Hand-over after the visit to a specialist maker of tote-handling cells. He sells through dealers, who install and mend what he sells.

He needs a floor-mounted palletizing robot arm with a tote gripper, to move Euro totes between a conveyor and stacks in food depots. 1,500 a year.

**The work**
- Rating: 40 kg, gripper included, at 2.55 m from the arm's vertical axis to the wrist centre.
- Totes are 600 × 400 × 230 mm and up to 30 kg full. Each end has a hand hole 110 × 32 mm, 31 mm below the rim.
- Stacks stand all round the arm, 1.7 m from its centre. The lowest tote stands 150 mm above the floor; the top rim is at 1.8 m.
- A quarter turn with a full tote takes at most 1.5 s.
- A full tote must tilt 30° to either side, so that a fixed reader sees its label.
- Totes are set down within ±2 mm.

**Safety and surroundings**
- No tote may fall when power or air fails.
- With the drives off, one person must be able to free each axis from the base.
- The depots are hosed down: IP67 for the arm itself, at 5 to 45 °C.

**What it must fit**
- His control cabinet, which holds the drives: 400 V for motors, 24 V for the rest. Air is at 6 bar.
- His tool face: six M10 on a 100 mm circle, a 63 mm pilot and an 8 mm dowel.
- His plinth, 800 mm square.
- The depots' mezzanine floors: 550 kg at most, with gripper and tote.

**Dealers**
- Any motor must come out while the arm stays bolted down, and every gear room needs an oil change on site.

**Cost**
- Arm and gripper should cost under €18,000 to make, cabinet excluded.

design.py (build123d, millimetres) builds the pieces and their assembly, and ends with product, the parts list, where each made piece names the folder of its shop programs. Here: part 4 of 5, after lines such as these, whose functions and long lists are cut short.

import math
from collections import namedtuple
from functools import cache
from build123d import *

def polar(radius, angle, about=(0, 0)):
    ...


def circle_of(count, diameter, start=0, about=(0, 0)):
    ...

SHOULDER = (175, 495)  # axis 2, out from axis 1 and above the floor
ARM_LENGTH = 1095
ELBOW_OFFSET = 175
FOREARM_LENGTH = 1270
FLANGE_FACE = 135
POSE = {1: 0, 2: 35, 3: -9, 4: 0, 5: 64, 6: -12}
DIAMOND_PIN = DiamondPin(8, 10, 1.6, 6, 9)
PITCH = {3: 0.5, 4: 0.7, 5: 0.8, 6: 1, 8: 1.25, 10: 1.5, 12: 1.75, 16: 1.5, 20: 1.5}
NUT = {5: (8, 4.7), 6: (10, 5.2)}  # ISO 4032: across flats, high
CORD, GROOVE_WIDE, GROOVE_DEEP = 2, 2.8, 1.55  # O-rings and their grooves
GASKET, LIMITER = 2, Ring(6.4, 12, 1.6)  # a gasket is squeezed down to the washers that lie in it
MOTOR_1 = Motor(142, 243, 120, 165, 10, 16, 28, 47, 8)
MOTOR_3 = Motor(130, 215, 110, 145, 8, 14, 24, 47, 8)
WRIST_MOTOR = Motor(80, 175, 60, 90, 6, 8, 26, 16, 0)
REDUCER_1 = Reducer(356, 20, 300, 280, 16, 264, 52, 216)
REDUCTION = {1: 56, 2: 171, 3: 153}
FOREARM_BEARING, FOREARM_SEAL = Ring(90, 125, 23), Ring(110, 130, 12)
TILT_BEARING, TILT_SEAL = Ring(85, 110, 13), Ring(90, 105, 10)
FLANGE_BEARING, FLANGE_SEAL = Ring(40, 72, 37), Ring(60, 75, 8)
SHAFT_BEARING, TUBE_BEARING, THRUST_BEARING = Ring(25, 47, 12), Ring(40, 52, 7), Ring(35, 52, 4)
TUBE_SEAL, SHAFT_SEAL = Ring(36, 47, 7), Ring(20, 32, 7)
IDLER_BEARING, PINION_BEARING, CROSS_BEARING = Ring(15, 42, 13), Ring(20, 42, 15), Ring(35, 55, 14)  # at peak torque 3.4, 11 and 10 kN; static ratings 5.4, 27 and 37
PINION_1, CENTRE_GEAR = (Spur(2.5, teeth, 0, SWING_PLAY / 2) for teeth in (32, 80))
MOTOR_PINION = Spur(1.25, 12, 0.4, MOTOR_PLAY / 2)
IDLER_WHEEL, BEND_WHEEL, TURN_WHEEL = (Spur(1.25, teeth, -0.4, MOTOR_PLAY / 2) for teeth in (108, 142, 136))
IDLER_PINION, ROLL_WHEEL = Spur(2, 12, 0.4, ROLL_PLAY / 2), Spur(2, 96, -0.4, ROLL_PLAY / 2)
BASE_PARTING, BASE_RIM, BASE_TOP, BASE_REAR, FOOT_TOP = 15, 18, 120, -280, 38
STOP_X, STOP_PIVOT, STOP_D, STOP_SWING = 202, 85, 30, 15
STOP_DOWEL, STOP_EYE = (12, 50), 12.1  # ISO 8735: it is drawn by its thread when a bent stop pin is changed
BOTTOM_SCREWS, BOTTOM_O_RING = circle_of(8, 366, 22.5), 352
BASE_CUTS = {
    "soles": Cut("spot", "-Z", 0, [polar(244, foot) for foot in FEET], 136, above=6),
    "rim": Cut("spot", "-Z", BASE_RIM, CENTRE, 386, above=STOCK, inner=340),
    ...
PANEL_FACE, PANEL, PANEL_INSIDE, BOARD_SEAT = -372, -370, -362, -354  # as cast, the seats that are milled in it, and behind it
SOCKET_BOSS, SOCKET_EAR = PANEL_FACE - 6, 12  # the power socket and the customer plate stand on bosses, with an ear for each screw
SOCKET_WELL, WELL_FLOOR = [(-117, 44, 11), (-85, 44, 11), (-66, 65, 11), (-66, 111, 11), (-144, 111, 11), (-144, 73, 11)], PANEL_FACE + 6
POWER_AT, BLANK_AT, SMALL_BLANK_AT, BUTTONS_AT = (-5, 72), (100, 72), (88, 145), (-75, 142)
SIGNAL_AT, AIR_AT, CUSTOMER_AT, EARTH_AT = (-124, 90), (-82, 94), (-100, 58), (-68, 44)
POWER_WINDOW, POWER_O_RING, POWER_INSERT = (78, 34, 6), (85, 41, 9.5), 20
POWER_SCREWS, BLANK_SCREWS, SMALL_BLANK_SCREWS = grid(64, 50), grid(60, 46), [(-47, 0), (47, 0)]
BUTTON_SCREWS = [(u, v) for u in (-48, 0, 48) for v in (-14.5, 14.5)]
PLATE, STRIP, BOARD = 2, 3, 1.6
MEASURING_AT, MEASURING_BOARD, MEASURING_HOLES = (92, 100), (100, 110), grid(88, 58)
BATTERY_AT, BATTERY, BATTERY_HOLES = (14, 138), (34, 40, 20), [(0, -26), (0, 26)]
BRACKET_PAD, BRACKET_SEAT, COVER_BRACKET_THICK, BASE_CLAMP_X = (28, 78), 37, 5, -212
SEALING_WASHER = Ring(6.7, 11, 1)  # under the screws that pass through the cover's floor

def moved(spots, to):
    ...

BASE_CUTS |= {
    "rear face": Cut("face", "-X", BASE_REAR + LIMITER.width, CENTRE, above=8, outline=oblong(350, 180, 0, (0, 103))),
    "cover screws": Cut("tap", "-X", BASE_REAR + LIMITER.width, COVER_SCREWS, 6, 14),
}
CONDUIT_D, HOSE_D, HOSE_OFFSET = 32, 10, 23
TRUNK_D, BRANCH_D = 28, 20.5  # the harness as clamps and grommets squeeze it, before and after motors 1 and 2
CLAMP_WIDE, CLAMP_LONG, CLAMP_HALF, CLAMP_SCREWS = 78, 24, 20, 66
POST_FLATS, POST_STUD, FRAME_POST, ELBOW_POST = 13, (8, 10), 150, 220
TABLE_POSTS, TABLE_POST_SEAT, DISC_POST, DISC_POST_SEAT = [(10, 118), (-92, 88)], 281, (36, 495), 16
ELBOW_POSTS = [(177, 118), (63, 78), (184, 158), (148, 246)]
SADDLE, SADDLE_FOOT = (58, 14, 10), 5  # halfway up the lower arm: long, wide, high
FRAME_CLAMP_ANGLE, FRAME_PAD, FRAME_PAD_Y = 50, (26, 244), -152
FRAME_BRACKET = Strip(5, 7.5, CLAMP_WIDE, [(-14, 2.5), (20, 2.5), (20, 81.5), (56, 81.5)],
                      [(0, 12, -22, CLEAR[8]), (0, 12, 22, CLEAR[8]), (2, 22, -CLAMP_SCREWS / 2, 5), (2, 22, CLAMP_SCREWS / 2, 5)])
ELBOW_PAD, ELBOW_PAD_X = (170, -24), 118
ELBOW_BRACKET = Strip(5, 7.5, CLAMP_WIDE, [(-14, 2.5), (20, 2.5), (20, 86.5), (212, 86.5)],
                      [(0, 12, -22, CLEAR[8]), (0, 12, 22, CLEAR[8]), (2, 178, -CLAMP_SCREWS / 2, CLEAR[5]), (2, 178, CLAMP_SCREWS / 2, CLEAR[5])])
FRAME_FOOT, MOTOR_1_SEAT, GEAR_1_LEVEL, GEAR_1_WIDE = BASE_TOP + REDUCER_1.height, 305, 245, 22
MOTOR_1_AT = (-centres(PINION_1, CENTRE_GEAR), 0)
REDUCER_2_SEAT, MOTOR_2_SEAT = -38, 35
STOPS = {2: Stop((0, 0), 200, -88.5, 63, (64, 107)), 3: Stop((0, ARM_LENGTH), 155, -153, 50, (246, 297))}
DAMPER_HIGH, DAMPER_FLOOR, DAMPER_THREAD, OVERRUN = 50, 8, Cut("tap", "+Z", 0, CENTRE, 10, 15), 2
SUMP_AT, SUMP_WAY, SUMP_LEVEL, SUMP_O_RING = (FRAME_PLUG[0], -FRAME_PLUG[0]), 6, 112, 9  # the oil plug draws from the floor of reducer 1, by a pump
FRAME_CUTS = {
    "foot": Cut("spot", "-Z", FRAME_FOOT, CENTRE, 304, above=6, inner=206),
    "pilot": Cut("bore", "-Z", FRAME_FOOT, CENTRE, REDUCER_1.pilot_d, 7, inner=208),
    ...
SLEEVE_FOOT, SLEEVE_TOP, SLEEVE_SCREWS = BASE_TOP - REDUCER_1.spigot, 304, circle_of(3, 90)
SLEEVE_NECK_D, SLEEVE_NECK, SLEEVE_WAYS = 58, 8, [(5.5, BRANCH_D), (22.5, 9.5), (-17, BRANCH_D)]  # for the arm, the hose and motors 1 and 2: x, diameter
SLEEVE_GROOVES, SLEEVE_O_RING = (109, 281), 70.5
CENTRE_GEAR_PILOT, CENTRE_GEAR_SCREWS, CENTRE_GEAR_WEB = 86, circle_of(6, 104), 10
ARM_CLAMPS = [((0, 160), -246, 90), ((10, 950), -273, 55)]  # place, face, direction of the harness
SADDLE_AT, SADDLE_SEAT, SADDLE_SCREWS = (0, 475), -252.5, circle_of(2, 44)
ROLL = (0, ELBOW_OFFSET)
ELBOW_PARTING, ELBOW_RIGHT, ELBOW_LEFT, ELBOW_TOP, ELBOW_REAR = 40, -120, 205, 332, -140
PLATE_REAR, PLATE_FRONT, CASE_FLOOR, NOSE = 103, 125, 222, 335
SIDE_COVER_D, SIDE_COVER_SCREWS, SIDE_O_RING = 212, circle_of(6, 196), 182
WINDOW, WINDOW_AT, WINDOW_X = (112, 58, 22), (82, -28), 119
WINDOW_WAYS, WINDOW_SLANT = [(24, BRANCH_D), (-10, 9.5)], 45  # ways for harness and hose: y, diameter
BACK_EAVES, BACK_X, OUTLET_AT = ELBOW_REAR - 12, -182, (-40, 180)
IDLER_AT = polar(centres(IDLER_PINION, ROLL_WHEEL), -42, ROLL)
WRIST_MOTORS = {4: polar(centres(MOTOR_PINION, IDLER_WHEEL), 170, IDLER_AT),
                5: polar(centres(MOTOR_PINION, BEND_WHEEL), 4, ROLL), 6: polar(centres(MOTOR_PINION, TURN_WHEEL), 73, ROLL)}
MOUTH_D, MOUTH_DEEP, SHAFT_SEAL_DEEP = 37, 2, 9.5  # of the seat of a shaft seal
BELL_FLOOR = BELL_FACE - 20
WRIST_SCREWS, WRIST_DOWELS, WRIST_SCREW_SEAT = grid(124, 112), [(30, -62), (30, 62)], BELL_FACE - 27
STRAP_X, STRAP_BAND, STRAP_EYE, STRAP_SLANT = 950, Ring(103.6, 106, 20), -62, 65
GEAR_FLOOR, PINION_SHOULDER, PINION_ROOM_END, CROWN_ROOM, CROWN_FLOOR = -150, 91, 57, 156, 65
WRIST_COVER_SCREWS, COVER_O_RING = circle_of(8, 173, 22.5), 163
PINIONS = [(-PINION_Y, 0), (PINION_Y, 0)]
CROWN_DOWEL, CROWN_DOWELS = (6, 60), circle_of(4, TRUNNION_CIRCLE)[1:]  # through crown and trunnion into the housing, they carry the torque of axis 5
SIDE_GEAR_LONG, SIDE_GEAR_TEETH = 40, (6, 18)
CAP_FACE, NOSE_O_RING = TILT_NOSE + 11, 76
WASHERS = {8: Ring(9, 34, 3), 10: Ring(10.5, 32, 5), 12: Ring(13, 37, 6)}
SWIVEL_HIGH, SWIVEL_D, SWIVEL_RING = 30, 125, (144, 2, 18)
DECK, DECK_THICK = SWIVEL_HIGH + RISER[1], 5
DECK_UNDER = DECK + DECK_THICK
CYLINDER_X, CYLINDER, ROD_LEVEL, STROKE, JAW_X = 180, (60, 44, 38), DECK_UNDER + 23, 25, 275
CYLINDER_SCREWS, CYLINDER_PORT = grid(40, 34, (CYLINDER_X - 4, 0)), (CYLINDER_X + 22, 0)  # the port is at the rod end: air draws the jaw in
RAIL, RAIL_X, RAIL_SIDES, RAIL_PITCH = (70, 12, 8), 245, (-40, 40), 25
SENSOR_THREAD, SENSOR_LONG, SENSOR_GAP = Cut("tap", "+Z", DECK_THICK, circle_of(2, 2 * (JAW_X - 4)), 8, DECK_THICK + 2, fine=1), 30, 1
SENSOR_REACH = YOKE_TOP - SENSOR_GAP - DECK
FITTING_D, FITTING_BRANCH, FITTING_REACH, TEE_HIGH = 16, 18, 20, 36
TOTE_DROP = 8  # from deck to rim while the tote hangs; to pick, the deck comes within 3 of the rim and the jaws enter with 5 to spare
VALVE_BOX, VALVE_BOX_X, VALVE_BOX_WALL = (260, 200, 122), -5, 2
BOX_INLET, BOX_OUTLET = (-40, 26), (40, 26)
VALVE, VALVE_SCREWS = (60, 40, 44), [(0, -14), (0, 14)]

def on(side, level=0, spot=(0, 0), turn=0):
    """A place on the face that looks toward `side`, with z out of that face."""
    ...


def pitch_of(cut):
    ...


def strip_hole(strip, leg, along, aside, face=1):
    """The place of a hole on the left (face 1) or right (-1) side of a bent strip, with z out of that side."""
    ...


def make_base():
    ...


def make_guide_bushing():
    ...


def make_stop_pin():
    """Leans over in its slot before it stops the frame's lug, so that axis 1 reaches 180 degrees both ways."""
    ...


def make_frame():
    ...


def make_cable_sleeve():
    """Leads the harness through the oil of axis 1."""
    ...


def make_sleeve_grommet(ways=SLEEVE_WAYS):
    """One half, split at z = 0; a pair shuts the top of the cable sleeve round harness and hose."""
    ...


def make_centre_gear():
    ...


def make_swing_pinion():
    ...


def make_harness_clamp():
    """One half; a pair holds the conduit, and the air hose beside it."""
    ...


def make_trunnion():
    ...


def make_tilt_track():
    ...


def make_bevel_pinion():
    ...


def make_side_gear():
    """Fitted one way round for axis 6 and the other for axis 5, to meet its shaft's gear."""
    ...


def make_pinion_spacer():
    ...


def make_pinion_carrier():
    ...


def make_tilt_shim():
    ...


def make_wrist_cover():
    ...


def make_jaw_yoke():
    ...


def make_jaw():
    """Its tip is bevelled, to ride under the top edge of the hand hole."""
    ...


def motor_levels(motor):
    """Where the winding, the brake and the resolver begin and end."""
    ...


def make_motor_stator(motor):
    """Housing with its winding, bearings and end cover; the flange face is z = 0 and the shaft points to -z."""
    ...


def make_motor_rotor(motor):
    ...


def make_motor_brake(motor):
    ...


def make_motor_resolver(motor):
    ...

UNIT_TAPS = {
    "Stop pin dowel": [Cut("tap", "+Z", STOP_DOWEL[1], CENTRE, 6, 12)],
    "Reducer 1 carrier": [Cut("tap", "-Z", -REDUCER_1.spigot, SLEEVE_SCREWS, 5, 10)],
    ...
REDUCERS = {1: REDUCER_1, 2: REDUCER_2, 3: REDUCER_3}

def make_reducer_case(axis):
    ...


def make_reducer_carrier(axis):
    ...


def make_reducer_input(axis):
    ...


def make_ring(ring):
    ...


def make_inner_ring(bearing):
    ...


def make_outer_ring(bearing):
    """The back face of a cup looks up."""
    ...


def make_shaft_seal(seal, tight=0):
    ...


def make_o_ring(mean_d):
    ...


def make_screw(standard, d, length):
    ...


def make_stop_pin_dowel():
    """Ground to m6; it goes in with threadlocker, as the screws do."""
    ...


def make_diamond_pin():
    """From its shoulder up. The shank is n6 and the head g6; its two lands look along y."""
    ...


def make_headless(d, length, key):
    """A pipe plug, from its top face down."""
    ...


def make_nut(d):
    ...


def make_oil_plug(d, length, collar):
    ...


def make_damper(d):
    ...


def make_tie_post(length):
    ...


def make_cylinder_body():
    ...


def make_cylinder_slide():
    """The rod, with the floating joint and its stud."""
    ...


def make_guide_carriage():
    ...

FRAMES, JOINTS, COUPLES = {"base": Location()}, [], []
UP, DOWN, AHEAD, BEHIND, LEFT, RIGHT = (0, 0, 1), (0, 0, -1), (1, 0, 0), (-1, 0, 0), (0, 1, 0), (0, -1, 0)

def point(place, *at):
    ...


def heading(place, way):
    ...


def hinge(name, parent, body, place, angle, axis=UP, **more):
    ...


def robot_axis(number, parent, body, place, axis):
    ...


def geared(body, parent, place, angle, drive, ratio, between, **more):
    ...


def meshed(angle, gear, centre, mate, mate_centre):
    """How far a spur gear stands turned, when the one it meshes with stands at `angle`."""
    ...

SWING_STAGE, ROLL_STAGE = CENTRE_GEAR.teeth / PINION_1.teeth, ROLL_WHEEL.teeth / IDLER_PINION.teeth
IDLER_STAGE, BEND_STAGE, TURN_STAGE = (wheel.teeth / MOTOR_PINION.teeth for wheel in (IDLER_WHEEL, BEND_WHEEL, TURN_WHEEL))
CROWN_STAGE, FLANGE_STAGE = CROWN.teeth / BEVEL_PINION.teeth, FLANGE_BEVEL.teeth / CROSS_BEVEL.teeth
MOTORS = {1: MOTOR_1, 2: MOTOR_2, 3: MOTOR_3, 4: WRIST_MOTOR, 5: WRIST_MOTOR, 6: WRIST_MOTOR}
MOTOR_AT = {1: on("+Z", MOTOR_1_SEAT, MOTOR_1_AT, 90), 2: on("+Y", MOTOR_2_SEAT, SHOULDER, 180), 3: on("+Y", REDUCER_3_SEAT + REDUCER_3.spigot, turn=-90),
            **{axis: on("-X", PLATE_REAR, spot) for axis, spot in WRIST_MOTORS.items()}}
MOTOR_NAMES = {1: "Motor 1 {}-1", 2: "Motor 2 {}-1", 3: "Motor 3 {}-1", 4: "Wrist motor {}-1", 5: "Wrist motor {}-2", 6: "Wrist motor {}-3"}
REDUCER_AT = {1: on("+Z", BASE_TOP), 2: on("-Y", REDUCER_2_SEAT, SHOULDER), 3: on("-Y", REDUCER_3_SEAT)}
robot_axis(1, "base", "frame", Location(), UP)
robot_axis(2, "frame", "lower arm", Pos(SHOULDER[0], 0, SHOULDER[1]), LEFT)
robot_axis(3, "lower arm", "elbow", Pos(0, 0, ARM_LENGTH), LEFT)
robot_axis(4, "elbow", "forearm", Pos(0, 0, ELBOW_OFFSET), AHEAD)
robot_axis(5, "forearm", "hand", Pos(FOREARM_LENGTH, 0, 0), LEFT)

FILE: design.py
robot_axis(6, "hand", "flange", on("+X"), UP)

WRIST, ALONG, OVER = Pos(FOREARM_LENGTH, 0, 0), on("+X"), Rot(180, 0, 0)
TOOL = Pos(0, 0, FLANGE_FACE) * Rot(0, 0, 90)
OUTER_TURN, INNER_TURN = -CROWN_STAGE * POSE[5], CROWN_STAGE * (POSE[5] + FLANGE_STAGE * POSE[6])  # bending the wrist also turns the inner shaft
IDLER_TURN = meshed(POSE[4], ROLL_WHEEL, ROLL, IDLER_PINION, IDLER_AT)
geared("centre gear", "frame", REDUCER_AT[1], REDUCTION[1] * POSE[1], "axis 1", REDUCTION[1], ["Reducer 1 input-1", "Reducer 1 carrier-1"], unit=True)
geared("rotor 1", "frame", on("+Z", MOTOR_1_SEAT, MOTOR_1_AT), meshed(REDUCTION[1] * POSE[1], CENTRE_GEAR, (0, 0), PINION_1, MOTOR_1_AT),
       "centre gear", -SWING_STAGE, ["Swing pinion-1", "Centre gear-1"])
geared("rotor 2", "frame", on("-Y", 0, SHOULDER), 0, "axis 2", -REDUCTION[2], ["Reducer 2 input-1", "Reducer 2 carrier-1"], unit=True)
geared("rotor 3", "elbow", on("-Y"), 0, "axis 3", REDUCTION[3], ["Reducer 3 input-1", "Reducer 3 carrier-1"], unit=True)
geared("idler", "elbow", on("+X", 0, IDLER_AT), IDLER_TURN, "axis 4", -ROLL_STAGE, ["Idler shaft-1", "Roll wheel-1"])
geared("rotor 4", "elbow", on("+X", 0, WRIST_MOTORS[4]), meshed(IDLER_TURN, IDLER_WHEEL, IDLER_AT, MOTOR_PINION, WRIST_MOTORS[4]),
       "idler", -IDLER_STAGE, ["Roll pinion-1", "Idler wheel-1"])
geared("bend pinion", "forearm", WRIST * on("-X", 0, PINIONS[1]), OUTER_TURN, "axis 5", -CROWN_STAGE, ["Bevel pinion-1", "Bend crown-1"])
geared("outer shaft", "forearm", ALONG, OUTER_TURN, "bend pinion", 1, ["Bend gear-1", "Side gear-2"])
geared("rotor 5", "elbow", on("+X", 0, WRIST_MOTORS[5]), meshed(POSE[4] + OUTER_TURN, BEND_WHEEL, ROLL, MOTOR_PINION, WRIST_MOTORS[5]),
       "outer shaft", -BEND_STAGE, ["Bend pinion-1", "Bend wheel-1"])
geared("cross shaft", "hand", on("-Y"), -FLANGE_STAGE * POSE[6], "axis 6", -FLANGE_STAGE, ["Cross shaft-1", "Flange shaft-1"])
geared("turn pinion", "forearm", WRIST * on("-X", 0, PINIONS[0]), INNER_TURN, "cross shaft", -CROWN_STAGE, ["Bevel pinion-2", "Turn crown-1"])
geared("inner shaft", "forearm", ALONG, INNER_TURN, "turn pinion", 1, ["Turn gear-1", "Side gear-1"])
geared("rotor 6", "elbow", on("+X", 0, WRIST_MOTORS[6]), meshed(POSE[4] + INNER_TURN, TURN_WHEEL, ROLL, MOTOR_PINION, WRIST_MOTORS[6]),
       "inner shaft", -TURN_STAGE, ["Turn pinion-1", "Turn wheel-1"])
hinge("stop pin", "base", "stop pin", Pos(STOP_X, 0, STOP_PIVOT), 0, AHEAD, range=[-STOP_SWING, STOP_SWING], holds_by="load")
GRIPPER_ENDS = [TOOL, TOOL * Rot(0, 0, 180)]
PORTS = [end * on("-Z", DECK_UNDER, CYLINDER_PORT) for end in GRIPPER_ENDS]
SENSORS = [end * on("-Z", DECK, SENSOR_THREAD.spots[0]) for end in GRIPPER_ENDS]
for name, place in zip(("front jaw", "rear jaw"), GRIPPER_ENDS):
    FRAMES[name] = FRAMES["flange"] * place
    JOINTS.append({"name": name, "type": "slide", "on": "flange", "moves": name, "at": point(FRAMES[name], CYLINDER_X, 0, ROD_LEVEL),
                   "axis": heading(FRAMES[name], AHEAD), "range": [-STROKE, 0]})
FRAMES["tote"] = FRAMES["flange"] * TOOL * Pos(0, 0, DECK_UNDER + TOTE_DROP)
JOINTS.append({"name": "tote", "type": "slide", "on": "flange", "moves": "tote", "at": point(FRAMES["tote"], 0, 0, 0), "axis": heading(FRAMES["tote"], UP),
               "range": [0, 80], "loose": True, "after": {"front jaw": -STROKE, "rear jaw": -STROKE}})

# ================================================================ order of assembly
BODIES, JOINS, SCREWS, COUNT = {name: [] for name in FRAMES}, [], {}, {}
BENCH = [[]]  # the steps of the robot, and of each group that is being built aside


def put(name, body, piece, places=Location(), way=UP, travel=60, press=(), unit=False, **step):
    """Copies of a piece on a body, brought in from `way` in their own frame. With `unit`, they come with the step before."""
    places = [FRAMES[body] * place for place in (places if isinstance(places, list) else [places])]
    names = [f"{name}-{COUNT.get(name, 0) + k + 1}" for k in range(len(places))]
    COUNT[name] = COUNT.get(name, 0) + len(places)
    BODIES[body] += names
    for host in [press] if isinstance(press, str) else press:
        JOINS.extend([copy, f"{host}-{COUNT.get(host, 1)}", "press"] for copy in names)
    if unit:
        BENCH[-1][-1]["put"] += names
    else:
        straight = {"from": heading(places[0], way), "travel": travel} if BENCH[-1] and "path" not in step else {}
        BENCH[-1].append({"put": names} | straight | step)
    return [piece.moved(place) for place in places]


def begin(*copies, **how):
    """The first piece of a group that is built aside."""
    BENCH.append([])
    return put(*copies, **how)


def mount(group, place, way, travel, last):
    """Closes a group with its last copies, and brings it to where it belongs."""
    steps = BENCH.pop()
    BENCH[-1] += [{"group": group, "steps": steps}, {"put": [f"@{group}"], "from": heading(place, way), "travel": travel}]
    return last


def seats(cut, grip=0, place=Location()):
    """Where the heads of screws bear, `grip` above their tapped holes."""
    return [place * on(cut.side, cut.level, spot) * Pos(0, 0, grip) for spot in cut.spots]


def diamond_seat(cuts):
    """A diamond pin's lands lie across the line to its round dowel."""
    (pin,), (dowel,) = seats(cuts["diamond pin"]), seats(cuts["dowel"])
    return Plane(pin.position, x_dir=dowel.position - pin.position, z_dir=heading(pin, UP)).location


def spots_on(place, spots, height):
    return [place * Pos(*spot, height) for spot in spots]


def screws(name, body, d, length, places, standard="ISO4762", **step):
    SCREWS[name] = {"bought": f"{standard} M{d}x{length}", "finish": "zinc steel"}
    return put(name, body, make_screw(standard, d, length), places, travel=length + 5, **step)


def shift(body, way, far):
    return [round(far * part, 4) for part in heading(FRAMES[body], way)]


def o_ring(name, body, place, travel=60):
    return put(name, body, make_o_ring(O_RINGS[name]), place * Pos(0, 0, GROOVE_DEEP / 2), travel=travel)


def bracket_holes(strip, leg, place):
    return [place * strip_hole(strip, *hole[:3]) for hole in strip.holes if hole[0] == leg]


def on_panel(spot):
    levels = dict.fromkeys([POWER_AT, BLANK_AT], SOCKET_BOSS) | dict.fromkeys([SIGNAL_AT, AIR_AT, CUSTOMER_AT], WELL_FLOOR)
    return on("-X", levels.get(spot, PANEL), spot)


FRAME_BRACKET_AT = on("-Y", FRAME_PAD_Y, FRAME_PAD, FRAME_CLAMP_ANGLE)
ELBOW_BRACKET_AT = on("+X", ELBOW_PAD_X, ELBOW_PAD, 180)
VALVE_BOX_AT = Pos(VALVE_BOX_X, 0, ELBOW_TOP)
MEASURING_PLACE, BRAKE_PLACE = on("+X", BOARD_SEAT, MEASURING_AT), on("-X", BOARD_SEAT + BOARD, BUTTONS_AT)
BATTERY_PLACE = on("+X", BOARD_SEAT, BATTERY_AT)

CLAMPS = [("base", Pos(BASE_CLAMP_X, 0, BRACKET_SEAT + COVER_BRACKET_THICK)), ("frame", FRAME_BRACKET_AT * strip_hole(FRAME_BRACKET, 2, 22, 0)),
          *[("lower arm", on("-Y", face, spot, way)) for spot, face, way in ARM_CLAMPS],
          ("elbow", ELBOW_BRACKET_AT * strip_hole(ELBOW_BRACKET, 2, 178, 0, -1) * Rot(0, 0, 180))]
SLEEVE_GROMMET_AT = SLEEVE_TOP - SLEEVE_NECK / 2
CLAMP_CAP, LINER_AT = Pos(0, 0, 2 * CLAMP_HALF) * Rot(0, 180, 0), Pos(-CLAMP_LONG / 2, 0, CLAMP_HALF) * Rot(0, 90, 0)

# ================================================================ wiring
# The controller stands in its own cabinet; its floor cables end at the sockets of the base.
#   Motors 1 to 6: three phases each at 400 V from the cabinet's drives, through the power socket (currents in RATING).
#   Brakes: +24VB, 3.6 A, fused at 5 A on the brake board, where the core LIFT switches one transistor for each brake.
#   Stop buttons: they open two contactors in series in the cabinet, which cut both the drives and +24VB. The core CHECK reports a shorted transistor or wire.
#   Release by hand: +24VR, fused at 2 A, reaches the brakes only while a button on the panel is held and LIFT is low, and lifts that button's brake alone.
#   Resolvers and the windings' thermistors: one screened cable a motor to the measuring board, whose screws earth the screens.
#   Measuring board: 24 V, 0.1 A and its RS-422 link from the signal socket, and 3.6 V from the battery.
#   Gripper valve: 24 V, 0.1 A from the customer socket, and air at 6 bar from the air inlet, both through the outlet on the elbow cover.
#   Jaw sensors: in series between the two sockets of the swivel, through its slip ring and the other two customer poles to an input of the controller.
# Motors: kW without end, standstill and peak torque in N m, standstill current in A, top speed in rpm. Their windings give under 350 V at that speed.
RATING = {1: (3.6, 14, 36, 11, 4500), 2: (5.5, 25, 55, 22, 5000), 3: (2.5, 10, 24, 8, 4500)} | dict.fromkeys((4, 5, 6), (1, 3.2, 9, 3, 4500))
BRAKE_AMPS = {1: 0.8, 2: 0.9, 3: 0.7, 4: 0.4, 5: 0.4, 6: 0.4}
PHASE_WIRE = {1: "AWG12", 2: "AWG8", 3: "AWG14", 4: "AWG18", 5: "AWG18", 6: "AWG18"}
BRAKE_WIRE = {1: "AWG20", 2: "AWG20", 3: "AWG20", 4: "AWG22", 5: "AWG22", 6: "AWG22"}
PLUGS = {1: ("M23 6", "M17 9"), 2: ("M40 6", "M17 9"), 3: ("M17 6", "Micro-Fit 2x5")} | dict.fromkeys((4, 5, 6), ("Mini-Fit 2x3", "Micro-Fit 2x5"))  # for power and resolver
TAILS = {1: (119, 105), 2: (106, 125), 3: (71, 90), 4: (125, 130), 5: (70, 84), 6: (70, 75)}  # free lengths to them
LINK_NETS = ["+24V", "GND", "TX+", "TX-", "RX+", "RX-", "SHIELD"]
SLACK_TURN = [(-130, 35, 42), *[(*polar(120, angle), 36) for angle in (130, 85, 40, -5, -50)], (-20, -112, 36), (-75, -70, 38), (-50, -18, 55), (-12, -2, 105), (-6, 0, 180)]
HOSE_TURN = [(-140, 65, 45), *[(*polar(152, angle), 30) for angle in (120, 75, 30, -15)], (90, -105, 62), (35, -50, 66), (21, -4, 100), (22, 0, 180)]
BRAKE_NETS = ["GND", "+24VB", "LIFT", "+24VR", "CHECK"]
CUSTOMER_NETS = ["VALVE+", "VALVE-", "JAWS+", "JAWS-"]
CORE_COLOURS = ["red", "black", "yellow", "blue", "white", "green", "brown", "grey"]


def resolver_nets(axis):
    """Two resolvers share an exciter and a socket; the six thermistors lie in series."""
    pairs = [f"EXC{(axis + 1) // 2}", f"SIN{axis}", f"COS{axis}"]
    return [pair + leg for pair in pairs for leg in "AB"] + [f"PTC{axis}", f"PTC{axis + 1}" if axis < 6 else "GND", "SHIELD"]


def screened(nets, amps, first=0):
    """The cores of a cable, pin to pin; the last is the drain wire of its screen."""
    colours = CORE_COLOURS[:len(nets) - 1] + ["clear"]
    return [[net, str(first + pin), str(pin), colour, amps] for pin, (net, colour) in enumerate(zip(nets, colours), 1)]


def led(body, *spots):
    """Points along which the fitter leads a cable."""
    return [point(FRAMES[body], *spot) for spot in spots]


def end(body, place, copy, by, exit=None, **more):
    """A cable's end on a face; it leaves along that face's z, or by an angled plug along `exit`."""
    at = FRAMES[body] * place
    return {"on": copy, "by": by, "at": point(at, 0, 0, 0), "out": heading(at, UP), "row": heading(at, AHEAD)} | ({"exit": heading(FRAMES[body], exit)} if exit else {}) | more


def hold(body, spot, way, **how):
    return {"at": point(FRAMES[body], *spot), "along": heading(FRAMES[body], way)} | how


def tied(post, x, aside, way):
    """A tie round a post in the elbow and a bundle that lies `aside` from it."""
    return hold("elbow", (x, *moved([aside], ELBOW_POSTS[post - 1])[0]), way, tie=f"Elbow tie post-{post}")


def saddled(x, d):
    return {"arm middle": hold("lower arm", (x, SADDLE_SEAT - SADDLE[2] - d / 2, SADDLE_AT[1]), (-0.15, 0, 1), tie="Tie saddle-1")}


def clamped(aside, **liners):
    """The five clamps from the base to the elbow, for the conduit or the hose beside it; each cap goes on after these are laid."""
    halves = {"base": (9, 10), "frame": (1, 4), "arm foot": (2, 5), "arm head": (3, 6), "elbow": (7, 8)}
    return {name: hold(body, point(place, 0, aside, CLAMP_HALF), heading(place, AHEAD), by=liners.get(name, f"Harness clamp-{bed}"), after=f"Harness clamp-{cap}")
            for (name, (bed, cap)), (body, place) in zip(halves.items(), CLAMPS)}


def in_arch(way):
    """Where a branch or the hose leaves the base; the halves of the grommet close on its jacket."""
    return hold("frame", (SLEEVE_WAYS[way][0], 0, SLEEVE_GROMMET_AT), UP, by="Sleeve grommet-1", after="Sleeve grommet-2")


def grommets(way):
    """Where the harness (way 0) and the hose (1) leave the base and enter the elbow."""
    return {"arch": in_arch(way),
            "window": hold("elbow", (WINDOW_X, WINDOW_AT[0] + WINDOW_WAYS[way][0], WINDOW_AT[1]), heading(Rot(0, 0, -WINDOW_SLANT), BEHIND),
                           by="Lower grommet-1", after="Upper grommet-1")}


def main_harness():
    ends = {"power": end("base", on("+X", SOCKET_BOSS + POWER_INSERT, POWER_AT), "Base cover-1", "heavy-duty 32", drawn="Power socket-1", amps=40, mm2=10),
            "earth": end("base", Pos(PANEL_INSIDE + NUT[6][1], *EARTH_AT), "Earth screw-1", "ring M6"),
            "customer": end("base", on("+X", WELL_FLOOR + 10, CUSTOMER_AT), "Customer socket-1", "Micro-Fit 2x2"),
            "outlet": end("elbow", on("+X", BACK_X + 12, (OUTLET_AT[0] - 6, OUTLET_AT[1])), "Customer outlet-1", "Micro-Fit 2x2"),
            "brake supply": {"board": "Brake board-1", "ref": "J1"}, "brakes": {"board": "Brake board-1", "ref": "J2"},
            **{f"resolvers {axis}-{axis + 1}": {"board": "Measuring board-1", "ref": f"J{axis // 2 + 2}", "keyed": "numbered sleeve and length of its branch"} for axis in (1, 3, 5)}}
    wires = [["PE", "power.25", "earth.1", "AWG8 green-yellow flex"]]
    feeds = [("AWG20 blue", 3.6), ("AWG20 red", 3.6), ("AWG22 white", 0.01), ("AWG20 orange", 1.8), ("AWG22 violet", 0.01)]
    wires += [[net, f"power.{25 + pin}", f"brake supply.{pin}", *wire] for pin, (net, wire) in enumerate(zip(BRAKE_NETS, feeds), 1)]
    cables = [{"kind": "4x0.25 robot cable", "d": 4.8, "from": "customer", "to": "outlet",
               "cores": [[net, str(pin), str(pin), colour, 0.1] for pin, (net, colour) in enumerate(zip(CUSTOMER_NETS, CORE_COLOURS), 1)]}]
    for axis, motor in MOTORS.items():
        body, stator = "frame" if axis < 3 else "elbow", MOTOR_NAMES[axis].format("stator")
        for name, plug, side in zip(("motor", "resolver"), PLUGS[axis], (1, -1)):
            socket = MOTOR_AT[axis] * on("+X", motor.square / 2 + 6, (side * motor.square / 8, motor_levels(motor)[2][0] + 8))
            ends[f"{name} {axis}"] = end(body, socket, stator, plug, {1: DOWN, 2: RIGHT}.get(axis), keyed="numbered sleeve and length of its branch", fitted_in_place=axis < 3)
        for pin, (phase, colour) in enumerate(zip("UVW", ("black", "brown", "grey")), 1):
            wires.append([f"{phase}{axis}", f"power.{4 * axis - 4 + pin}", f"motor {axis}.{pin}", f"{PHASE_WIRE[axis]} {colour} flex 600 V", RATING[axis][3]])
        wires += [["PE", f"power.{4 * axis}", f"motor {axis}.4", f"{PHASE_WIRE[axis]} green-yellow flex"],
                  ["VB", f"brakes.{axis}", f"motor {axis}.5", f"{BRAKE_WIRE[axis]} red flex", BRAKE_AMPS[axis]],
                  [f"BRAKE{axis}", f"brakes.{axis + 6}", f"motor {axis}.6", f"{BRAKE_WIRE[axis]} blue flex", BRAKE_AMPS[axis]]]
        odd = axis - 1 + axis % 2
        cables.append({"kind": "8x0.14 screened twisted-pair robot cable", "d": 5.4, "from": f"resolvers {odd}-{odd + 1}", "to": f"resolver {axis}",
                       "cores": screened(resolver_nets(axis), 0.05, 10 * (axis - odd))})
    holds = clamped(0, base="Base liner-1", frame="Frame liner-1") | grommets(0) | saddled(10, CONDUIT_D) | {
        "panel": hold("base", (-256, 0, 62), AHEAD), "right": hold("base", (-282, -62, 88), (1, 1.5, -0.6)), "left": hold("base", (-278, 58, 64), (1, -1.5, 0)),
        "split": hold("frame", (-6, 0, 225), UP), "motor arch": in_arch(2),
        "motors 1-2": hold("frame", (TABLE_POSTS[0][0] - 18, TABLE_POSTS[0][1], 390), (-0.4, 1, 1), tie="Frame tie post-1"),
        "fork 1": hold("frame", (TABLE_POSTS[1][0], TABLE_POSTS[1][1] + 14, 418), (-1, 0, 0.5), tie="Frame tie post-2"),
        "fork 2": hold("frame", (DISC_POST[0] + 17, 158, DISC_POST[1]), (0, 1, 1), tie="Frame tie post-3"),
        "fork 3": tied(1, 40, (-15, -9), BEHIND), "fork 4": tied(1, -15, (-14, -8), BEHIND),
        "post end": tied(2, -108, (0, 10), RIGHT), "fork 5": tied(3, -105, (-15, 0), UP), "fork 6": tied(4, -70, (0, 12), (0.4, -1, 0))}
    # Axis 1 winds and unwinds a turn of slack in the base. Outside the castings every wire lies in conduit or in a closed jacket, which ends in its plug's gland
    runs = [["power", 104, "panel"], ["right", 76, "panel"], ["left", 64, "panel"], ["resolvers 1-2", 70, "left"], ["resolvers 3-4", 80, "left"], ["resolvers 5-6", 100, "left"],
            ["earth", 90, "right"], ["customer", 90, "right"], ["brake supply", 115, "right"], ["brakes", 100, "right"],
            {"via": ["panel", 44, "base", 965, *led("base", *SLACK_TURN), "split"], "cover": "braid"},
            {"via": ["split", 77, "motor arch", 168, "motors 1-2"], "cover": "grey sleeve"},
            {"via": ["motors 1-2", 112, "fork 1"], "cover": "grey sleeve"}, {"via": ["motors 1-2", 150, "fork 2"], "cover": "grey sleeve"},
            {"via": ["split", 77, "arch", 450, *led("frame", (-8, -70, 362), (-55, -165, 295), (-25, -235, 225)), "frame"], "cover": "grey sleeve"},
            {"via": ["frame", 420, *led("frame", (170, -290, 440)), "arm foot"], "cover": "sleeve"},
            {"via": ["arm foot", 326, "arm middle", 500, *led("lower arm", (-10, -286, 720)), "arm head",
                     600, *led("elbow", (200, -255, -25)), "elbow"], "cover": f"conduit {CONDUIT_D - 8}"},
            {"via": ["elbow", 156, "window"], "cover": "sleeve"},
            {"via": ["window", 210, *led("elbow", (84, 158, -8), (76, 176, 52)), "fork 3", 56, "fork 4"], "cover": "braid"},
            ["fork 4", 120, "fork 5"], ["fork 5", 125, "fork 6"], ["fork 4", 160, "post end", 182, *led("elbow", (-115, 20, 150)), "outlet"],
            *[{"via": [f"fork {axis}", length, f"{name} {axis}"]} | ({"cover": "grey shrink"} if axis < 3 else {})
              for axis in MOTORS for name, length in zip(("motor", "resolver"), TAILS[axis])]]
    return {"name": "Main harness", "after": "Harness clamp-3", "ends": ends, "holds": holds, "runs": runs, "wires": wires, "cables": cables}


def single(name, cable, start, finish, *way, holds=None, **more):
    """One hose or ready-made cable between two ends."""
    return {"name": name, "ends": {"from": start, "to": finish}, "holds": holds or {}, "runs": [["from", *way, "to"]],
            "cables": [cable | {"from": "from", "to": "to"}]} | more


def gland(side, spot):
    return hold("elbow", point(VALVE_BOX_AT * on(side, 0, spot), 0, 0, VALVE_BOX[0] / 2 + 5), AHEAD, by="Valve box-1")


def pair(start, finish, *cores):
    """A two-core signal cable; its cores are (net, pin, pin)."""
    return {"kind": "2x0.25 robot cable", "d": 4.2, "from": start, "to": finish,
            "cores": [[net, str(first), str(second), colour, 0.1] for (net, first, second), colour in zip(cores, ("brown", "blue"))]}


def harnesses():
    air, thin_air = {"kind": "red PU hose 10x6.5", "d": HOSE_D}, {"kind": "red PU hose 8x5", "d": 8}
    valve_port = lambda side, y: end("elbow", VALVE_BOX_AT * on(side, 0, (y, BOX_INLET[1])) * Pos(0, 0, VALVE[0] / 2), "Valve-1", "fitting")
    branch = on("-X", -FITTING_REACH, (0, FITTING_BRANCH))
    return [
        main_harness(),
        {"name": "Controller link", "after": "Board screw-1",
         "ends": {"socket": end("base", on("+X", WELL_FLOOR + 10, SIGNAL_AT), "Signal socket-1", "solder"), "board": {"board": "Measuring board-1", "ref": "J1"}},
         "runs": [["socket", 355, *led("base", (-270, -110, 115), (-245, -30, 140), (-280, 40, 110)), "board"]],
         "cables": [{"kind": "6x0.14 screened twisted-pair cable", "d": 5, "from": "socket", "to": "board", "cores": screened(LINK_NETS, 0.1)}]},
        {"name": "Battery lead", "after": "Board screw-1",
         "ends": {"pack": end("base", BATTERY_PLACE * Pos(0, 0, BATTERY[2]), "Battery-1", "lead"), "board": {"board": "Measuring board-1", "ref": "J5"}},
         "runs": [["pack", 60, "board"]], "wires": [["BAT", "pack.1", "board.1", "AWG24 red", 0.01], ["GND", "pack.2", "board.2", "AWG24 black", 0.01]]},
        single("Air line", air, end("base", on("+X", WELL_FLOOR + 10, AIR_AT), "Air inlet-1", "fitting"),
               end("elbow", on("+X", BACK_X + 12, (OUTLET_AT[0] + 4, OUTLET_AT[1])), "Customer outlet-1", "fitting"),
               195, "base", 1080, *led("base", *HOSE_TURN), "arch",
               430, *led("frame", (22, -70, 352), (-25, -165, 290), (-5, -232, 250)), "frame",
               420, *led("frame", (152, -290, 455)), "arm foot", 330, "arm middle", 515, *led("lower arm", (-34, -286, 720)), "arm head",
               565, *led("elbow", (200, -255, 0)), "elbow",
               127, "window", 240, *led("elbow", (84, 98, 0), (76, 80, 60)), "post foot", 40, "post head", 225, *led("elbow", (-104, 62, 112), (-108, -15, 160)),
               holds=clamped(HOSE_OFFSET) | grommets(1) | saddled(-12, HOSE_D) | {"post foot": tied(2, -30, (13, 0), BEHIND), "post head": tied(2, -70, (13, 0), BEHIND)},
               after="Harness clamp-3"),
        {"name": "Tool lines", "after": "Valve screw-1",
         "ends": {"outlet": end("elbow", on("-X", BACK_X - 6, OUTLET_AT), "Customer outlet-1", "fitting"), "valve in": valve_port("-X", -10), "valve out": valve_port("+X", 10),
                  "coil": end("elbow", VALVE_BOX_AT * on("-Y", -VALVE[1] / 2, (10, 40), 90), "Valve-1", "M8 3", BEHIND, fitted_in_place=True),
                  "swivel": end("hand", on("+Y", SWIVEL_RING[0] / 2, (FLANGE_FACE + 10, 24)), "Swivel ring-1", "fitting")},
         "holds": {"rear gland": gland("-X", BOX_INLET), "front gland": gland("+X", BOX_OUTLET),
                   "strap": hold("forearm", (STRAP_X, STRAP_EYE, 0), heading(Rot(0, -STRAP_SLANT, 0), AHEAD), by="Hose strap-1")},
         "runs": [{"via": ["outlet", 305, *led("elbow", (-262, -40, 270)), "rear gland"], "cover": "sleeve"}, ["rear gland", 112, "valve in"], ["rear gland", 145, "coil"],
                  ["rear gland", 315, *led("elbow", point(VALVE_BOX_AT, -40, 36, 14)), "front gland"], ["valve out", 112, "front gland"],
                  {"via": ["front gland", 1240, *led("elbow", (300, 125, 290), (417, 110, 123), (640, 20, -10), (850, -55, 55)), "strap",
                           780, *led("forearm", (985, -20, 80), (1030, 90, 80), (1120, 190, 0), (1270, 210, -80)), "swivel"], "cover": "sleeve"}],
         "cables": [air | {"from": "outlet", "to": "valve in"}, air | {"from": "valve out", "to": "swivel"},
                    pair("outlet", "coil", ("VALVE+", 1, 1), ("VALVE-", 2, 3)), pair("outlet", "swivel", ("JAWS+", 3, 1), ("JAWS-", 4, 2))]},
        *[{"name": f"{name} sensor lead", "ends": {"sensor": end("flange", SENSORS[k] * Pos(0, 0, SENSOR_LONG - SENSOR_REACH), f"Jaw sensor-{k + 1}", "lead"),
                                                   "swivel": end("flange", place * Rot(0, 0, 20) * on("+X", SWIVEL_D / 2 + 5, (0, SWIVEL_HIGH - 6)), "Swivel core-1", "M8 3")},
           "holds": {"deck": hold("flange", point(place, 205, 62, DECK - 2.5), heading(place, (-1, 0.2, 0)), by="glue", on="Gripper deck-1")},
           "runs": [["sensor", 115, "deck", 160, "swivel"]], "cables": [pair("sensor", "swivel", (plus, 1, 1), (minus, 2, 3))]}
          for k, (name, place, plus, minus) in enumerate(zip(("Front", "Rear"), GRIPPER_ENDS, ("JAWS+", "BOTH"), ("BOTH", "JAWS-")))],
        single("Gripper hose", air | {"kind": "black PU hose 10x6.5"}, end("flange", TOOL * on("+X", SWIVEL_D / 2 + 5, (0, SWIVEL_HIGH - 6)), "Swivel core-1", "fitting"),
               end("flange", PORTS[0] * Pos(0, 0, TEE_HIGH), "Air tee-1", "fitting"), 205, *led("flange", point(TOOL, 165, 0, 0))),
        single("Cylinder link", thin_air, end("flange", PORTS[0] * branch, "Air tee-1", "fitting"), end("flange", PORTS[1] * branch, "Air elbow-1", "fitting"),
               470, *led("flange", *[point(TOOL, x, y, DECK - 10) for x, y in ((95, -92), (0, -108), (-95, -92))])),
    ]


# ================================================================ materials and bought parts
WHITE, GREY = "#d9dad5 paint", "#9a9b98 paint"
IRON, CAST_ALUMINIUM, GEAR_STEEL, SHEET = "ductile iron", "aluminium A356", "case-hardening steel 16MnCr5", "mild steel S235"
MADE = {
    **dict.fromkeys(["Base", "Frame", "Lower arm", "Tilt housing"], (IRON, WHITE)),
    **dict.fromkeys(["Base cover", "Elbow housing", "Elbow cover", "Gear case", "Forearm", "Wrist fork"], (CAST_ALUMINIUM, WHITE)),
    **dict.fromkeys(["Motor plate", "Wrist cover"], ("aluminium 6061-T6", WHITE)),
    **dict.fromkeys(["Centre gear", "Swing pinion", "Roll pinion", "Bend pinion", "Turn pinion", "Idler shaft", "Idler wheel", "Roll wheel",
                     "Bend wheel", "Turn wheel", "Bend gear", "Turn gear", "Side gear", "Bevel pinion", "Bend crown", "Turn crown",
                     "Cross shaft", "Flange shaft", "Seal track"], (GEAR_STEEL, "steel")),
    **dict.fromkeys(["Outer shaft", "Inner shaft", "Trunnion", "Tool flange"], ("alloy steel 42CrMo4", "steel")),
    **dict.fromkeys(["Guide bushing", "Pinion spacer", "Crown shim", "Tilt shim", "Forearm shim"], ("steel C45", "steel")),
    **dict.fromkeys(["Bottom plate", "Customer plate", "Fieldbus plate", "Jaw"], (SHEET, "zinc steel")),
    **dict.fromkeys(["Frame bracket", "Elbow bracket", "Swivel stay"], ("structural steel S355", "zinc steel")),
    **dict.fromkeys(["Measuring board", "Brake board"], ("FR4", "green plastic")),
    "Bearing retainer": (SHEET, "steel"), "Stop pin": ("alloy steel 42CrMo4", "zinc steel"), "Nose cap": ("steel C45", WHITE),
    "Side cover": ("aluminium 5052-H32", WHITE), "Gripper deck": ("aluminium 5052-H32", GREY), "Gripper riser": (SHEET, GREY),
    "Cable sleeve": ("acetal (POM)", "black plastic"), "Harness clamp": ("aluminium 6061-T6", "aluminium"),
    "Button plate": (SHEET, "black paint"), "Pad bush": ("free-cutting steel 11SMnPb30", "zinc steel"), "Tote guide": ("aluminium 6061-T6", "aluminium"),
    **dict.fromkeys(["Button strip", "Arm pad", "Base gasket", "Elbow gasket", "Sleeve grommet", "Upper grommet", "Lower grommet"], ("rubber NBR", "black rubber")),
    **dict.fromkeys(["Pinion carrier", "Cross spacer", "Cross shim", "Flange shim"], ("steel C45", "steel")),
    "Tilt track": (GEAR_STEEL, "steel"), "Cover bracket": (SHEET, "zinc steel"), "Jaw yoke": ("aluminium 6061-T6", "aluminium"),
}
EFFICIENCY = 0.85
GEAR_LIMIT = {4: (160, 400), 5: (160, 400), 6: (90, 180)}  # N m to which the controller holds the wrist


def bought(name, finish="steel", grams=None, **more):
    return {"bought": name, "finish": finish} | ({"grams": grams} if grams else {}) | more


def male(d, length, fine=0):
    return [{"male": True, "d": d, "pitch": fine or PITCH[d], "from": [0, 0, 0], "to": [0, 0, -length]}]


BOUGHT = {
    "Stop pin dowel": bought("pull dowel ISO 8735 A {} x {}, hardened, with M6 thread and air flat".format(*STOP_DOWEL)),
    "Case dowel": {"bought": "ISO2338 8x40"}, "Dowel": {"bought": "ISO2338 8x20"},  # m6, tight in reamed holes
    "Crown dowel": {"bought": "ISO2338 {}x{}".format(*CROWN_DOWEL)},
    "Diamond pin": bought("locating pin DIN 6321 C {} x {}, hardened".format(*DIAMOND_PIN)),  # tight in a reamed hole, and shut in by the joint
    "Gasket washer": {"bought": "ISO7089 M6"}, "Earth nut": {"bought": "ISO4032 M6"}, "Clamp nut": {"bought": "ISO4032 M5"},
    "Base liner": bought(f"slit rubber clamp insert {CONDUIT_D} x {TRUNK_D}", "black rubber", material="rubber NBR"),
    "Frame liner": bought(f"slit rubber clamp insert {CONDUIT_D} x {BRANCH_D}", "black rubber", material="rubber NBR"),
    "Sealing washer": bought("bonded sealing washer {} x {} x {}, steel with an NBR lip".format(*SEALING_WASHER), "zinc steel"),
    **{name: bought(f"hexagon spacer {POST_FLATS} x {length} with M{POST_STUD[0]} stud", "zinc steel", threads=male(*POST_STUD))
       for name, length in (("Frame tie post", FRAME_POST), ("Elbow tie post", ELBOW_POST))},
    "Tie saddle": bought("two-screw saddle for cable ties", "black plastic", 6, material="nylon PA66"),
    "Idler key": bought("parallel key DIN 6885 A 6 x 6 x 12"),
    "Thrust bearing": bought("needle thrust bearing AXK 3552 with two AS washers", grams=28),
    "Oil plug": bought("sealing plug DIN 908 M16x1.5 with copper ring", "zinc steel", threads=male(16, 12)),
    "Elbow oil plug": bought("sealing plug DIN 908 M10x1 with copper ring", "zinc steel", threads=male(10, 8, 1)),
    "Pipe plug": bought("taper pipe plug DIN 906 M16x1.5", "zinc steel", threads=male(16, 10)),
    "Relief valve": bought("pressure relief valve M16x1.5, 0.5 bar", "brass", 35, threads=male(16, 10)),
    **{name: bought(f"polyurethane buffer {STOPS[axis].d} x {DAMPER_HIGH}, 85 Shore A, with steel insert", "black rubber", grams, material="TPU")
       for name, axis, grams in (("Damper", 2, 220), ("Elbow damper", 3, 135))},
    "Power socket": bought("heavy-duty modular panel connector, 500 V 40 A, IP67", "black paint", 320),
    "Signal socket": bought("M23 panel socket with O-ring, 12 poles, IP67", "nickel", 60, threads=male(20, 10)),
    "Customer socket": bought("M12 panel socket with O-ring and rear header, 4 poles, IP67", "black plastic", 20, threads=male(16, 10)),
    "Air inlet": bought("push-in bulkhead fitting with O-ring for 10 mm hose, M16x1.5", "nickel", 30, threads=male(16, 10)),
    "Customer outlet": bought("hybrid bulkhead connector with O-ring and rear header, air and 4 poles, M20x1.5", "black plastic", 50, threads=male(20, 10)),
    "Battery": bought("lithium battery pack 3.6 V 5.2 Ah with fuse, not rechargeable", "blue plastic", 55),
    "Valve box": bought("sheet steel terminal box 260 x 200 x 122 with door and two glands", GREY, 2000),
    "Valve box door": bought("sheet steel terminal box 260 x 200 x 122 with door and two glands", GREY, 450),
    "Door screw": bought("captive door screw M6 with slotted head", "zinc steel", threads=male(6, 18)),
    "Hose strap": bought("nylon strap clip 90 to 110 with eye for a 16 mm hose", "black plastic", 12, material="nylon PA66", flexible=True),
    "Valve": bought("3/2 solenoid valve 24 V 2 W", "dark grey plastic", 180),
    "Swivel core": bought("one-channel air swivel with a two-way slip ring, its flange drilled to order for 6 x M10 on PCD 100", "aluminium", 900),
    "Swivel ring": bought("one-channel air swivel with a two-way slip ring, its flange drilled to order for 6 x M10 on PCD 100", "aluminium", 220),
    "Cylinder body": bought("compact air cylinder 20 x 25, extended by its spring, with floating joint M6", "aluminium", 230),
    "Cylinder slide": bought("compact air cylinder 20 x 25, extended by its spring, with floating joint M6", "steel", 75, threads=male(6, -10)),
    "Guide rail": bought("miniature linear guide size 12, rail 70 long and tapped M4 from below", "steel", 42),
    "Guide carriage": bought("miniature linear guide size 12, rail 70 long and tapped M4 from below", "steel", 34),
    "Jaw sensor": bought("two-wire inductive sensor M8x1, 24 V, 2 mm on all metals, with lock nut and lead", "nickel", 20, threads=male(8, SENSOR_REACH, 1)),
    "Air tee": bought("push-in swivel run tee M10 for hoses of 10 and 8 mm", "black plastic", 25, threads=male(10, 8)),
    "Air elbow": bought("push-in swivel elbow M10 for an 8 mm hose", "black plastic", 18, threads=male(10, 8)),
    "Tote": bought("Euro container 600 x 400 x 230", "#85888a plastic", 1900, material="PP", prop=True),
}
for name, axis, grams in (("Motor 1", 1, (12500, 3600, 1900, 200)), ("Motor 2", 2, (15500, 4400, 2300, 200)),
                          ("Motor 3", 3, (8800, 2600, 1400, 200)), ("Wrist motor", 4, (2300, 900, 450, 150))):
    for part, finish, mass in zip(("stator", "rotor", "brake", "resolver"), ("#c4c5c6 paint", "steel", "blackened steel", "copper"), grams):
        kind = "AC servo motor 400 V {0} kW {1} Nm {3} A, to {4} rpm, with holding brake, resolver, thermistors and an oil seal on its shaft".format(*RATING[axis])
        BOUGHT[f"{name} {part}"] = bought(kind + ", hollow shaft end in a 6206 bearing" * (axis > 3), finish, mass)
for axis, kind, grams in ((1, "hollow cycloidal reducer 2000 Nm", (14000, 24000, 3000)), (2, "cycloidal reducer 3700 Nm", (19000, 27000, 1300)),
                          (3, "cycloidal reducer 1250 Nm", (7500, 11500, 800))):
    for part, mass in zip(("case", "carrier", "input"), grams):
        finish = WHITE if (axis, part) == (1, "case") else "blackened steel"
        BOUGHT[f"Reducer {axis} {part}"] = bought(f"{kind} {REDUCTION[axis]}:1 with main bearings and seal" + ", and two oil ports" * (axis == 3), finish, mass)
for name, kind in (("Forearm", "taper roller bearing 32918"), ("Tilt", "angular contact bearing 71817"), ("Flange", "double-row angular contact bearing DAC407237"),
                   ("Tube", "ball bearing 61808"), ("Shaft", "BEARING 6005"), ("Idler", "ball bearing 6302"),
                   ("Pinion", "taper roller bearing 32004"), ("Cross", "taper roller bearing 32907")):
    BOUGHT |= dict.fromkeys([f"{name} bearing outer", f"{name} bearing inner"], bought(kind))
for name, seal in (("Forearm", FOREARM_SEAL), ("Tube", TUBE_SEAL), ("Shaft", SHAFT_SEAL), ("Tilt", TILT_SEAL), ("Flange", FLANGE_SEAL)):
    BOUGHT[f"{name} seal"] = bought("radial shaft seal {} x {} x {}".format(*seal), "black rubber", material="rubber FKM")
O_RINGS = {"Motor O-ring": MOTOR_1.spigot + 8, "Motor 3 O-ring": MOTOR_3.spigot + 8, "Wrist motor O-ring": WRIST_MOTOR.spigot + 8,
           **{f"Reducer {axis} O-ring": size.spigot_d + 10 for axis, size in REDUCERS.items()},
           **{f"Carrier {axis} O-ring": size.pilot_d + 7 for axis, size in REDUCERS.items()},
           "Cover O-ring": COVER_O_RING, "Sleeve O-ring": SLEEVE_O_RING, "Nose O-ring": NOSE_O_RING,
           "Bottom O-ring": BOTTOM_O_RING, "Side O-ring": SIDE_O_RING, "Sump O-ring": SUMP_O_RING}
BOUGHT |= {name: {"bought": f"ORING {mean_d - CORD}x{CORD}"} for name, mean_d in O_RINGS.items()}
BOUGHT |= {f"{name} O-ring": bought(f"O-ring {bore} x {CORD}", "black rubber", material="rubber FKM") for name, bore in (("Wrist", 159), ("Power", 73), ("Customer", 54), ("Fieldbus", 54))}
BOUGHT |= {f"End washer {d}": bought("hardened shaft end washer {} x {} x {}".format(*size)) for d, size in WASHERS.items()}
for name, cuts in UNIT_TAPS.items():
    BOUGHT[name]["threads"] = [{"male": False, "d": cut.d, "pitch": pitch_of(cut), "from": point(seat, 0, 0, 0), "to": point(seat, 0, 0, -cut.depth)}
                               for cut in cuts for seat in seats(cut)]


# ================================================================ the robot at work
def reach(swing, out, high, turn=0):
    """The move that takes the wrist centre to a radius and a height, with the tote level."""
    x, z, upper = out - SHOULDER[0], high - SHOULDER[1], math.hypot(FOREARM_LENGTH, ELBOW_OFFSET)
    far = math.hypot(x, z)
    lean = math.atan2(x, z) - math.acos((ARM_LENGTH ** 2 + far ** 2 - upper ** 2) / (2 * ARM_LENGTH * far))
    dip = math.atan2(ARM_LENGTH * math.cos(lean) - z, x - ARM_LENGTH * math.sin(lean)) + math.atan2(ELBOW_OFFSET, FOREARM_LENGTH)
    angles = {1: swing, 2: math.degrees(lean), 3: math.degrees(dip - lean), 5: 90 - math.degrees(dip), 6: turn}
    return {f"axis {number}": round(angle - POSE[number], 1) for number, angle in angles.items()}


SHOW = [{"move": reach(0, 1650, 1500), "seconds": 1},  # lift the tote off the conveyor
        {"move": reach(-75, 1450, 900, 90), "seconds": 1.4},  # swing it over the stack
        {"move": {"axis 4": 35}, "seconds": 0.9},  # tilt its label toward the reader
        {"move": reach(-35, 1700, 1450) | {"axis 4": 0}, "seconds": 1.2},
        {"move": {f"axis {number}": 0 for number in POSE}, "seconds": 1.2},  # set it down again
        {"move": {"front jaw": -STROKE, "rear jaw": -STROKE}, "seconds": 0.3}]

if __name__ == "__main__":
    motor_parts = {motor: (make_motor_stator(motor), make_motor_rotor(motor), make_motor_brake(motor), make_motor_resolver(motor)) for motor in set(MOTORS.values())}
    stator, rotor, brake, resolver = ({axis: motor_parts[motor][k] for axis, motor in MOTORS.items()} for k in range(4))
    motor_seats = {axis: spots_on(MOTOR_AT[axis], circle_of(4, motor.circle, 45), motor.flange) for axis, motor in MOTORS.items()}
    outer, inner, seal, clamp = make_outer_ring, make_inner_ring, make_shaft_seal, make_harness_clamp()
    plug, small_plug, pipe_plug = make_oil_plug(16, 12, 21), make_oil_plug(10, 8, 14), make_headless(16, 10, 8)
    damper = {axis: make_damper(stop.d) for axis, stop in STOPS.items()}
    trunnion, bevel_pinion, spacer, side_gear, wrist_cover = make_trunnion(), make_bevel_pinion(), make_pinion_spacer(), make_side_gear(), make_wrist_cover()
    cylinder, slide, carriage, yoke, jaw = make_cylinder_body(), make_cylinder_slide(), make_guide_carriage(), make_jaw_yoke(), make_jaw()
    tilt_shim, tilt_track, carrier, sleeve_grommet, nut = make_tilt_shim(), make_tilt_track(), make_pinion_carrier(), make_sleeve_grommet(), make_nut(6)
    washer, frame_post, diamond_pin = {d: make_ring(size) for d, size in WASHERS.items()}, make_tie_post(FRAME_POST), make_diamond_pin()
    at, squeezed = lambda level: Pos(0, 0, level), (GASKET - LIMITER.width) / 2
    roll, left, right = on("+X", 0, ROLL), WRIST * on("+Y"), WRIST * on("-Y")

    idler, bend, turn = on("+X", 0, IDLER_AT), WRIST * on("-X", 0, PINIONS[1]), WRIST * on("-X", 0, PINIONS[0])
    shaft_seat, idler_seat = PLATE_FRONT - SHAFT_BEARING.width, PLATE_FRONT - IDLER_BEARING.width
    bell_seat, tilt_seat, seal_sunk = BELL_FLOOR - TUBE_BEARING.width, CROWN_FLOOR - TILT_BEARING.width, SHAFT_SEAL_DEEP - SHAFT_SEAL.width
    rear_seat, pinion_end = -GEAR_FLOOR - PINION_BEARING.width, SIDE_GEAR_LONG - GEAR_FLOOR
    panel_screws = [*spots_on(on_panel(POWER_AT), POWER_SCREWS, STRIP), *spots_on(on_panel(BLANK_AT), BLANK_SCREWS, PLATE),
                    *spots_on(on_panel(SMALL_BLANK_AT), SMALL_BLANK_SCREWS, PLATE), *spots_on(on_panel(BUTTONS_AT), BUTTON_SCREWS, PLATE)]
    wrist_seats = [on("-X", WRIST_SCREW_SEAT, spot) for spot in WRIST_SCREWS]
    jaws, rail_sides = ("front jaw", "rear jaw"), [Pos(0, y) for y in RAIL_SIDES]
    rail_places = [end * side for end in GRIPPER_ENDS for side in rail_sides]

    assembly = Compound(children=[
        # ---- axis 1
        *put("Base", "base", make_base()),  # Base
        *put("Guide bushing", "base", make_guide_bushing(), [Pos(*spot) for spot in BASE_CUTS["guide bushings"].spots], DOWN, 30, "Base"),  # Guide bushing
        *put("Stop pin", "stop pin", make_stop_pin(), travel=80),  # Stop pin
        *put("Stop pin dowel", "base", make_stop_pin_dowel(), seats(BASE_CUTS["stop pin pivot"], -53), press="Base"),  # Stop pin dowel
        *o_ring("Reducer 1 O-ring", "base", REDUCER_AT[1]),  # Reducer 1 O-ring
        *put("Reducer 1 case", "base", make_reducer_case(1), REDUCER_AT[1], travel=140),  # Reducer 1 case
        *put("Reducer 1 carrier", "frame", make_reducer_carrier(1), REDUCER_AT[1], unit=True),  # Reducer 1 carrier
        *put("Reducer 1 input", "centre gear", make_reducer_input(1), unit=True),  # Reducer 1 input
        *screws("Reducer 1 screw", "base", 12, 40, seats(BASE_CUTS["reducer screws"], REDUCER_1.flange)),  # Reducer 1 screw
        *put("Centre gear", "centre gear", make_centre_gear(), at(GEAR_1_LEVEL - BASE_TOP)),  # Centre gear
        *screws("Centre gear screw", "centre gear", 6, 20, seats(UNIT_TAPS["Reducer 1 input"][0], CENTRE_GEAR_WEB)),  # Centre gear screw
        *o_ring("Carrier 1 O-ring", "frame", at(FRAME_FOOT - GROOVE_DEEP), 110),  # Carrier 1 O-ring
        *o_ring("Sump O-ring", "frame", Pos(*SUMP_AT, FRAME_FOOT - GROOVE_DEEP)),  # Sump O-ring
        *put("Frame", "frame", make_frame(), travel=140),  # Frame
        *screws("Frame screw", "frame", 10, 90, seats(FRAME_CUTS["carrier screws"], FRAME_FOOT - SLEEVE_FOOT)),  # Frame screw
        *begin("Cable sleeve", "frame", make_cable_sleeve()),  # Cable sleeve
        *put("Sleeve O-ring", "frame", make_o_ring(SLEEVE_O_RING), at(SLEEVE_GROOVES[0]), travel=200),  # Sleeve O-ring
        *mount("sleeve", FRAMES["frame"], DOWN, 300, put("Sleeve O-ring", "frame", make_o_ring(SLEEVE_O_RING), at(SLEEVE_GROOVES[1]))),  # Sleeve O-ring
        *screws("Sleeve screw", "frame", 5, 12, seats(UNIT_TAPS["Reducer 1 carrier"][0], 5, REDUCER_AT[1]), "ISO7380"),  # Sleeve screw
        *o_ring("Motor O-ring", "frame", MOTOR_AT[1]),  # Motor O-ring
        *begin("Motor 1 stator", "frame", stator[1], MOTOR_AT[1]),  # Motor 1 stator
        *put("Motor 1 rotor", "rotor 1", rotor[1], unit=True),  # Motor 1 rotor
        *put("Motor 1 brake", "frame", brake[1], MOTOR_AT[1], unit=True),  # Motor 1 brake
        *put("Motor 1 resolver", "frame", resolver[1], MOTOR_AT[1], unit=True),  # Motor 1 resolver
        *put("Swing pinion", "rotor 1", make_swing_pinion(), at(GEAR_1_LEVEL - MOTOR_1_SEAT), DOWN),  # Swing pinion
        *put("End washer 8", "rotor 1", washer[8], OVER * at(MOTOR_1.shaft_length + 1)),  # End washer 8
        *mount("motor 1", FRAMES["frame"], UP, 400, screws("Pinion screw", "rotor 1", 8, 20, OVER * at(MOTOR_1.shaft_length + 4))),  # Pinion screw
        *screws("Motor screw", "frame", 10, 35, motor_seats[1]),  # Motor screw
        # ---- axis 2
        *o_ring("Reducer 2 O-ring", "frame", REDUCER_AT[2]),  # Reducer 2 O-ring
        *put("Reducer 2 case", "frame", make_reducer_case(2), REDUCER_AT[2], travel=200),  # Reducer 2 case
        *put("Reducer 2 carrier", "lower arm", make_reducer_carrier(2), on("-Y", REDUCER_2_SEAT), unit=True),  # Reducer 2 carrier
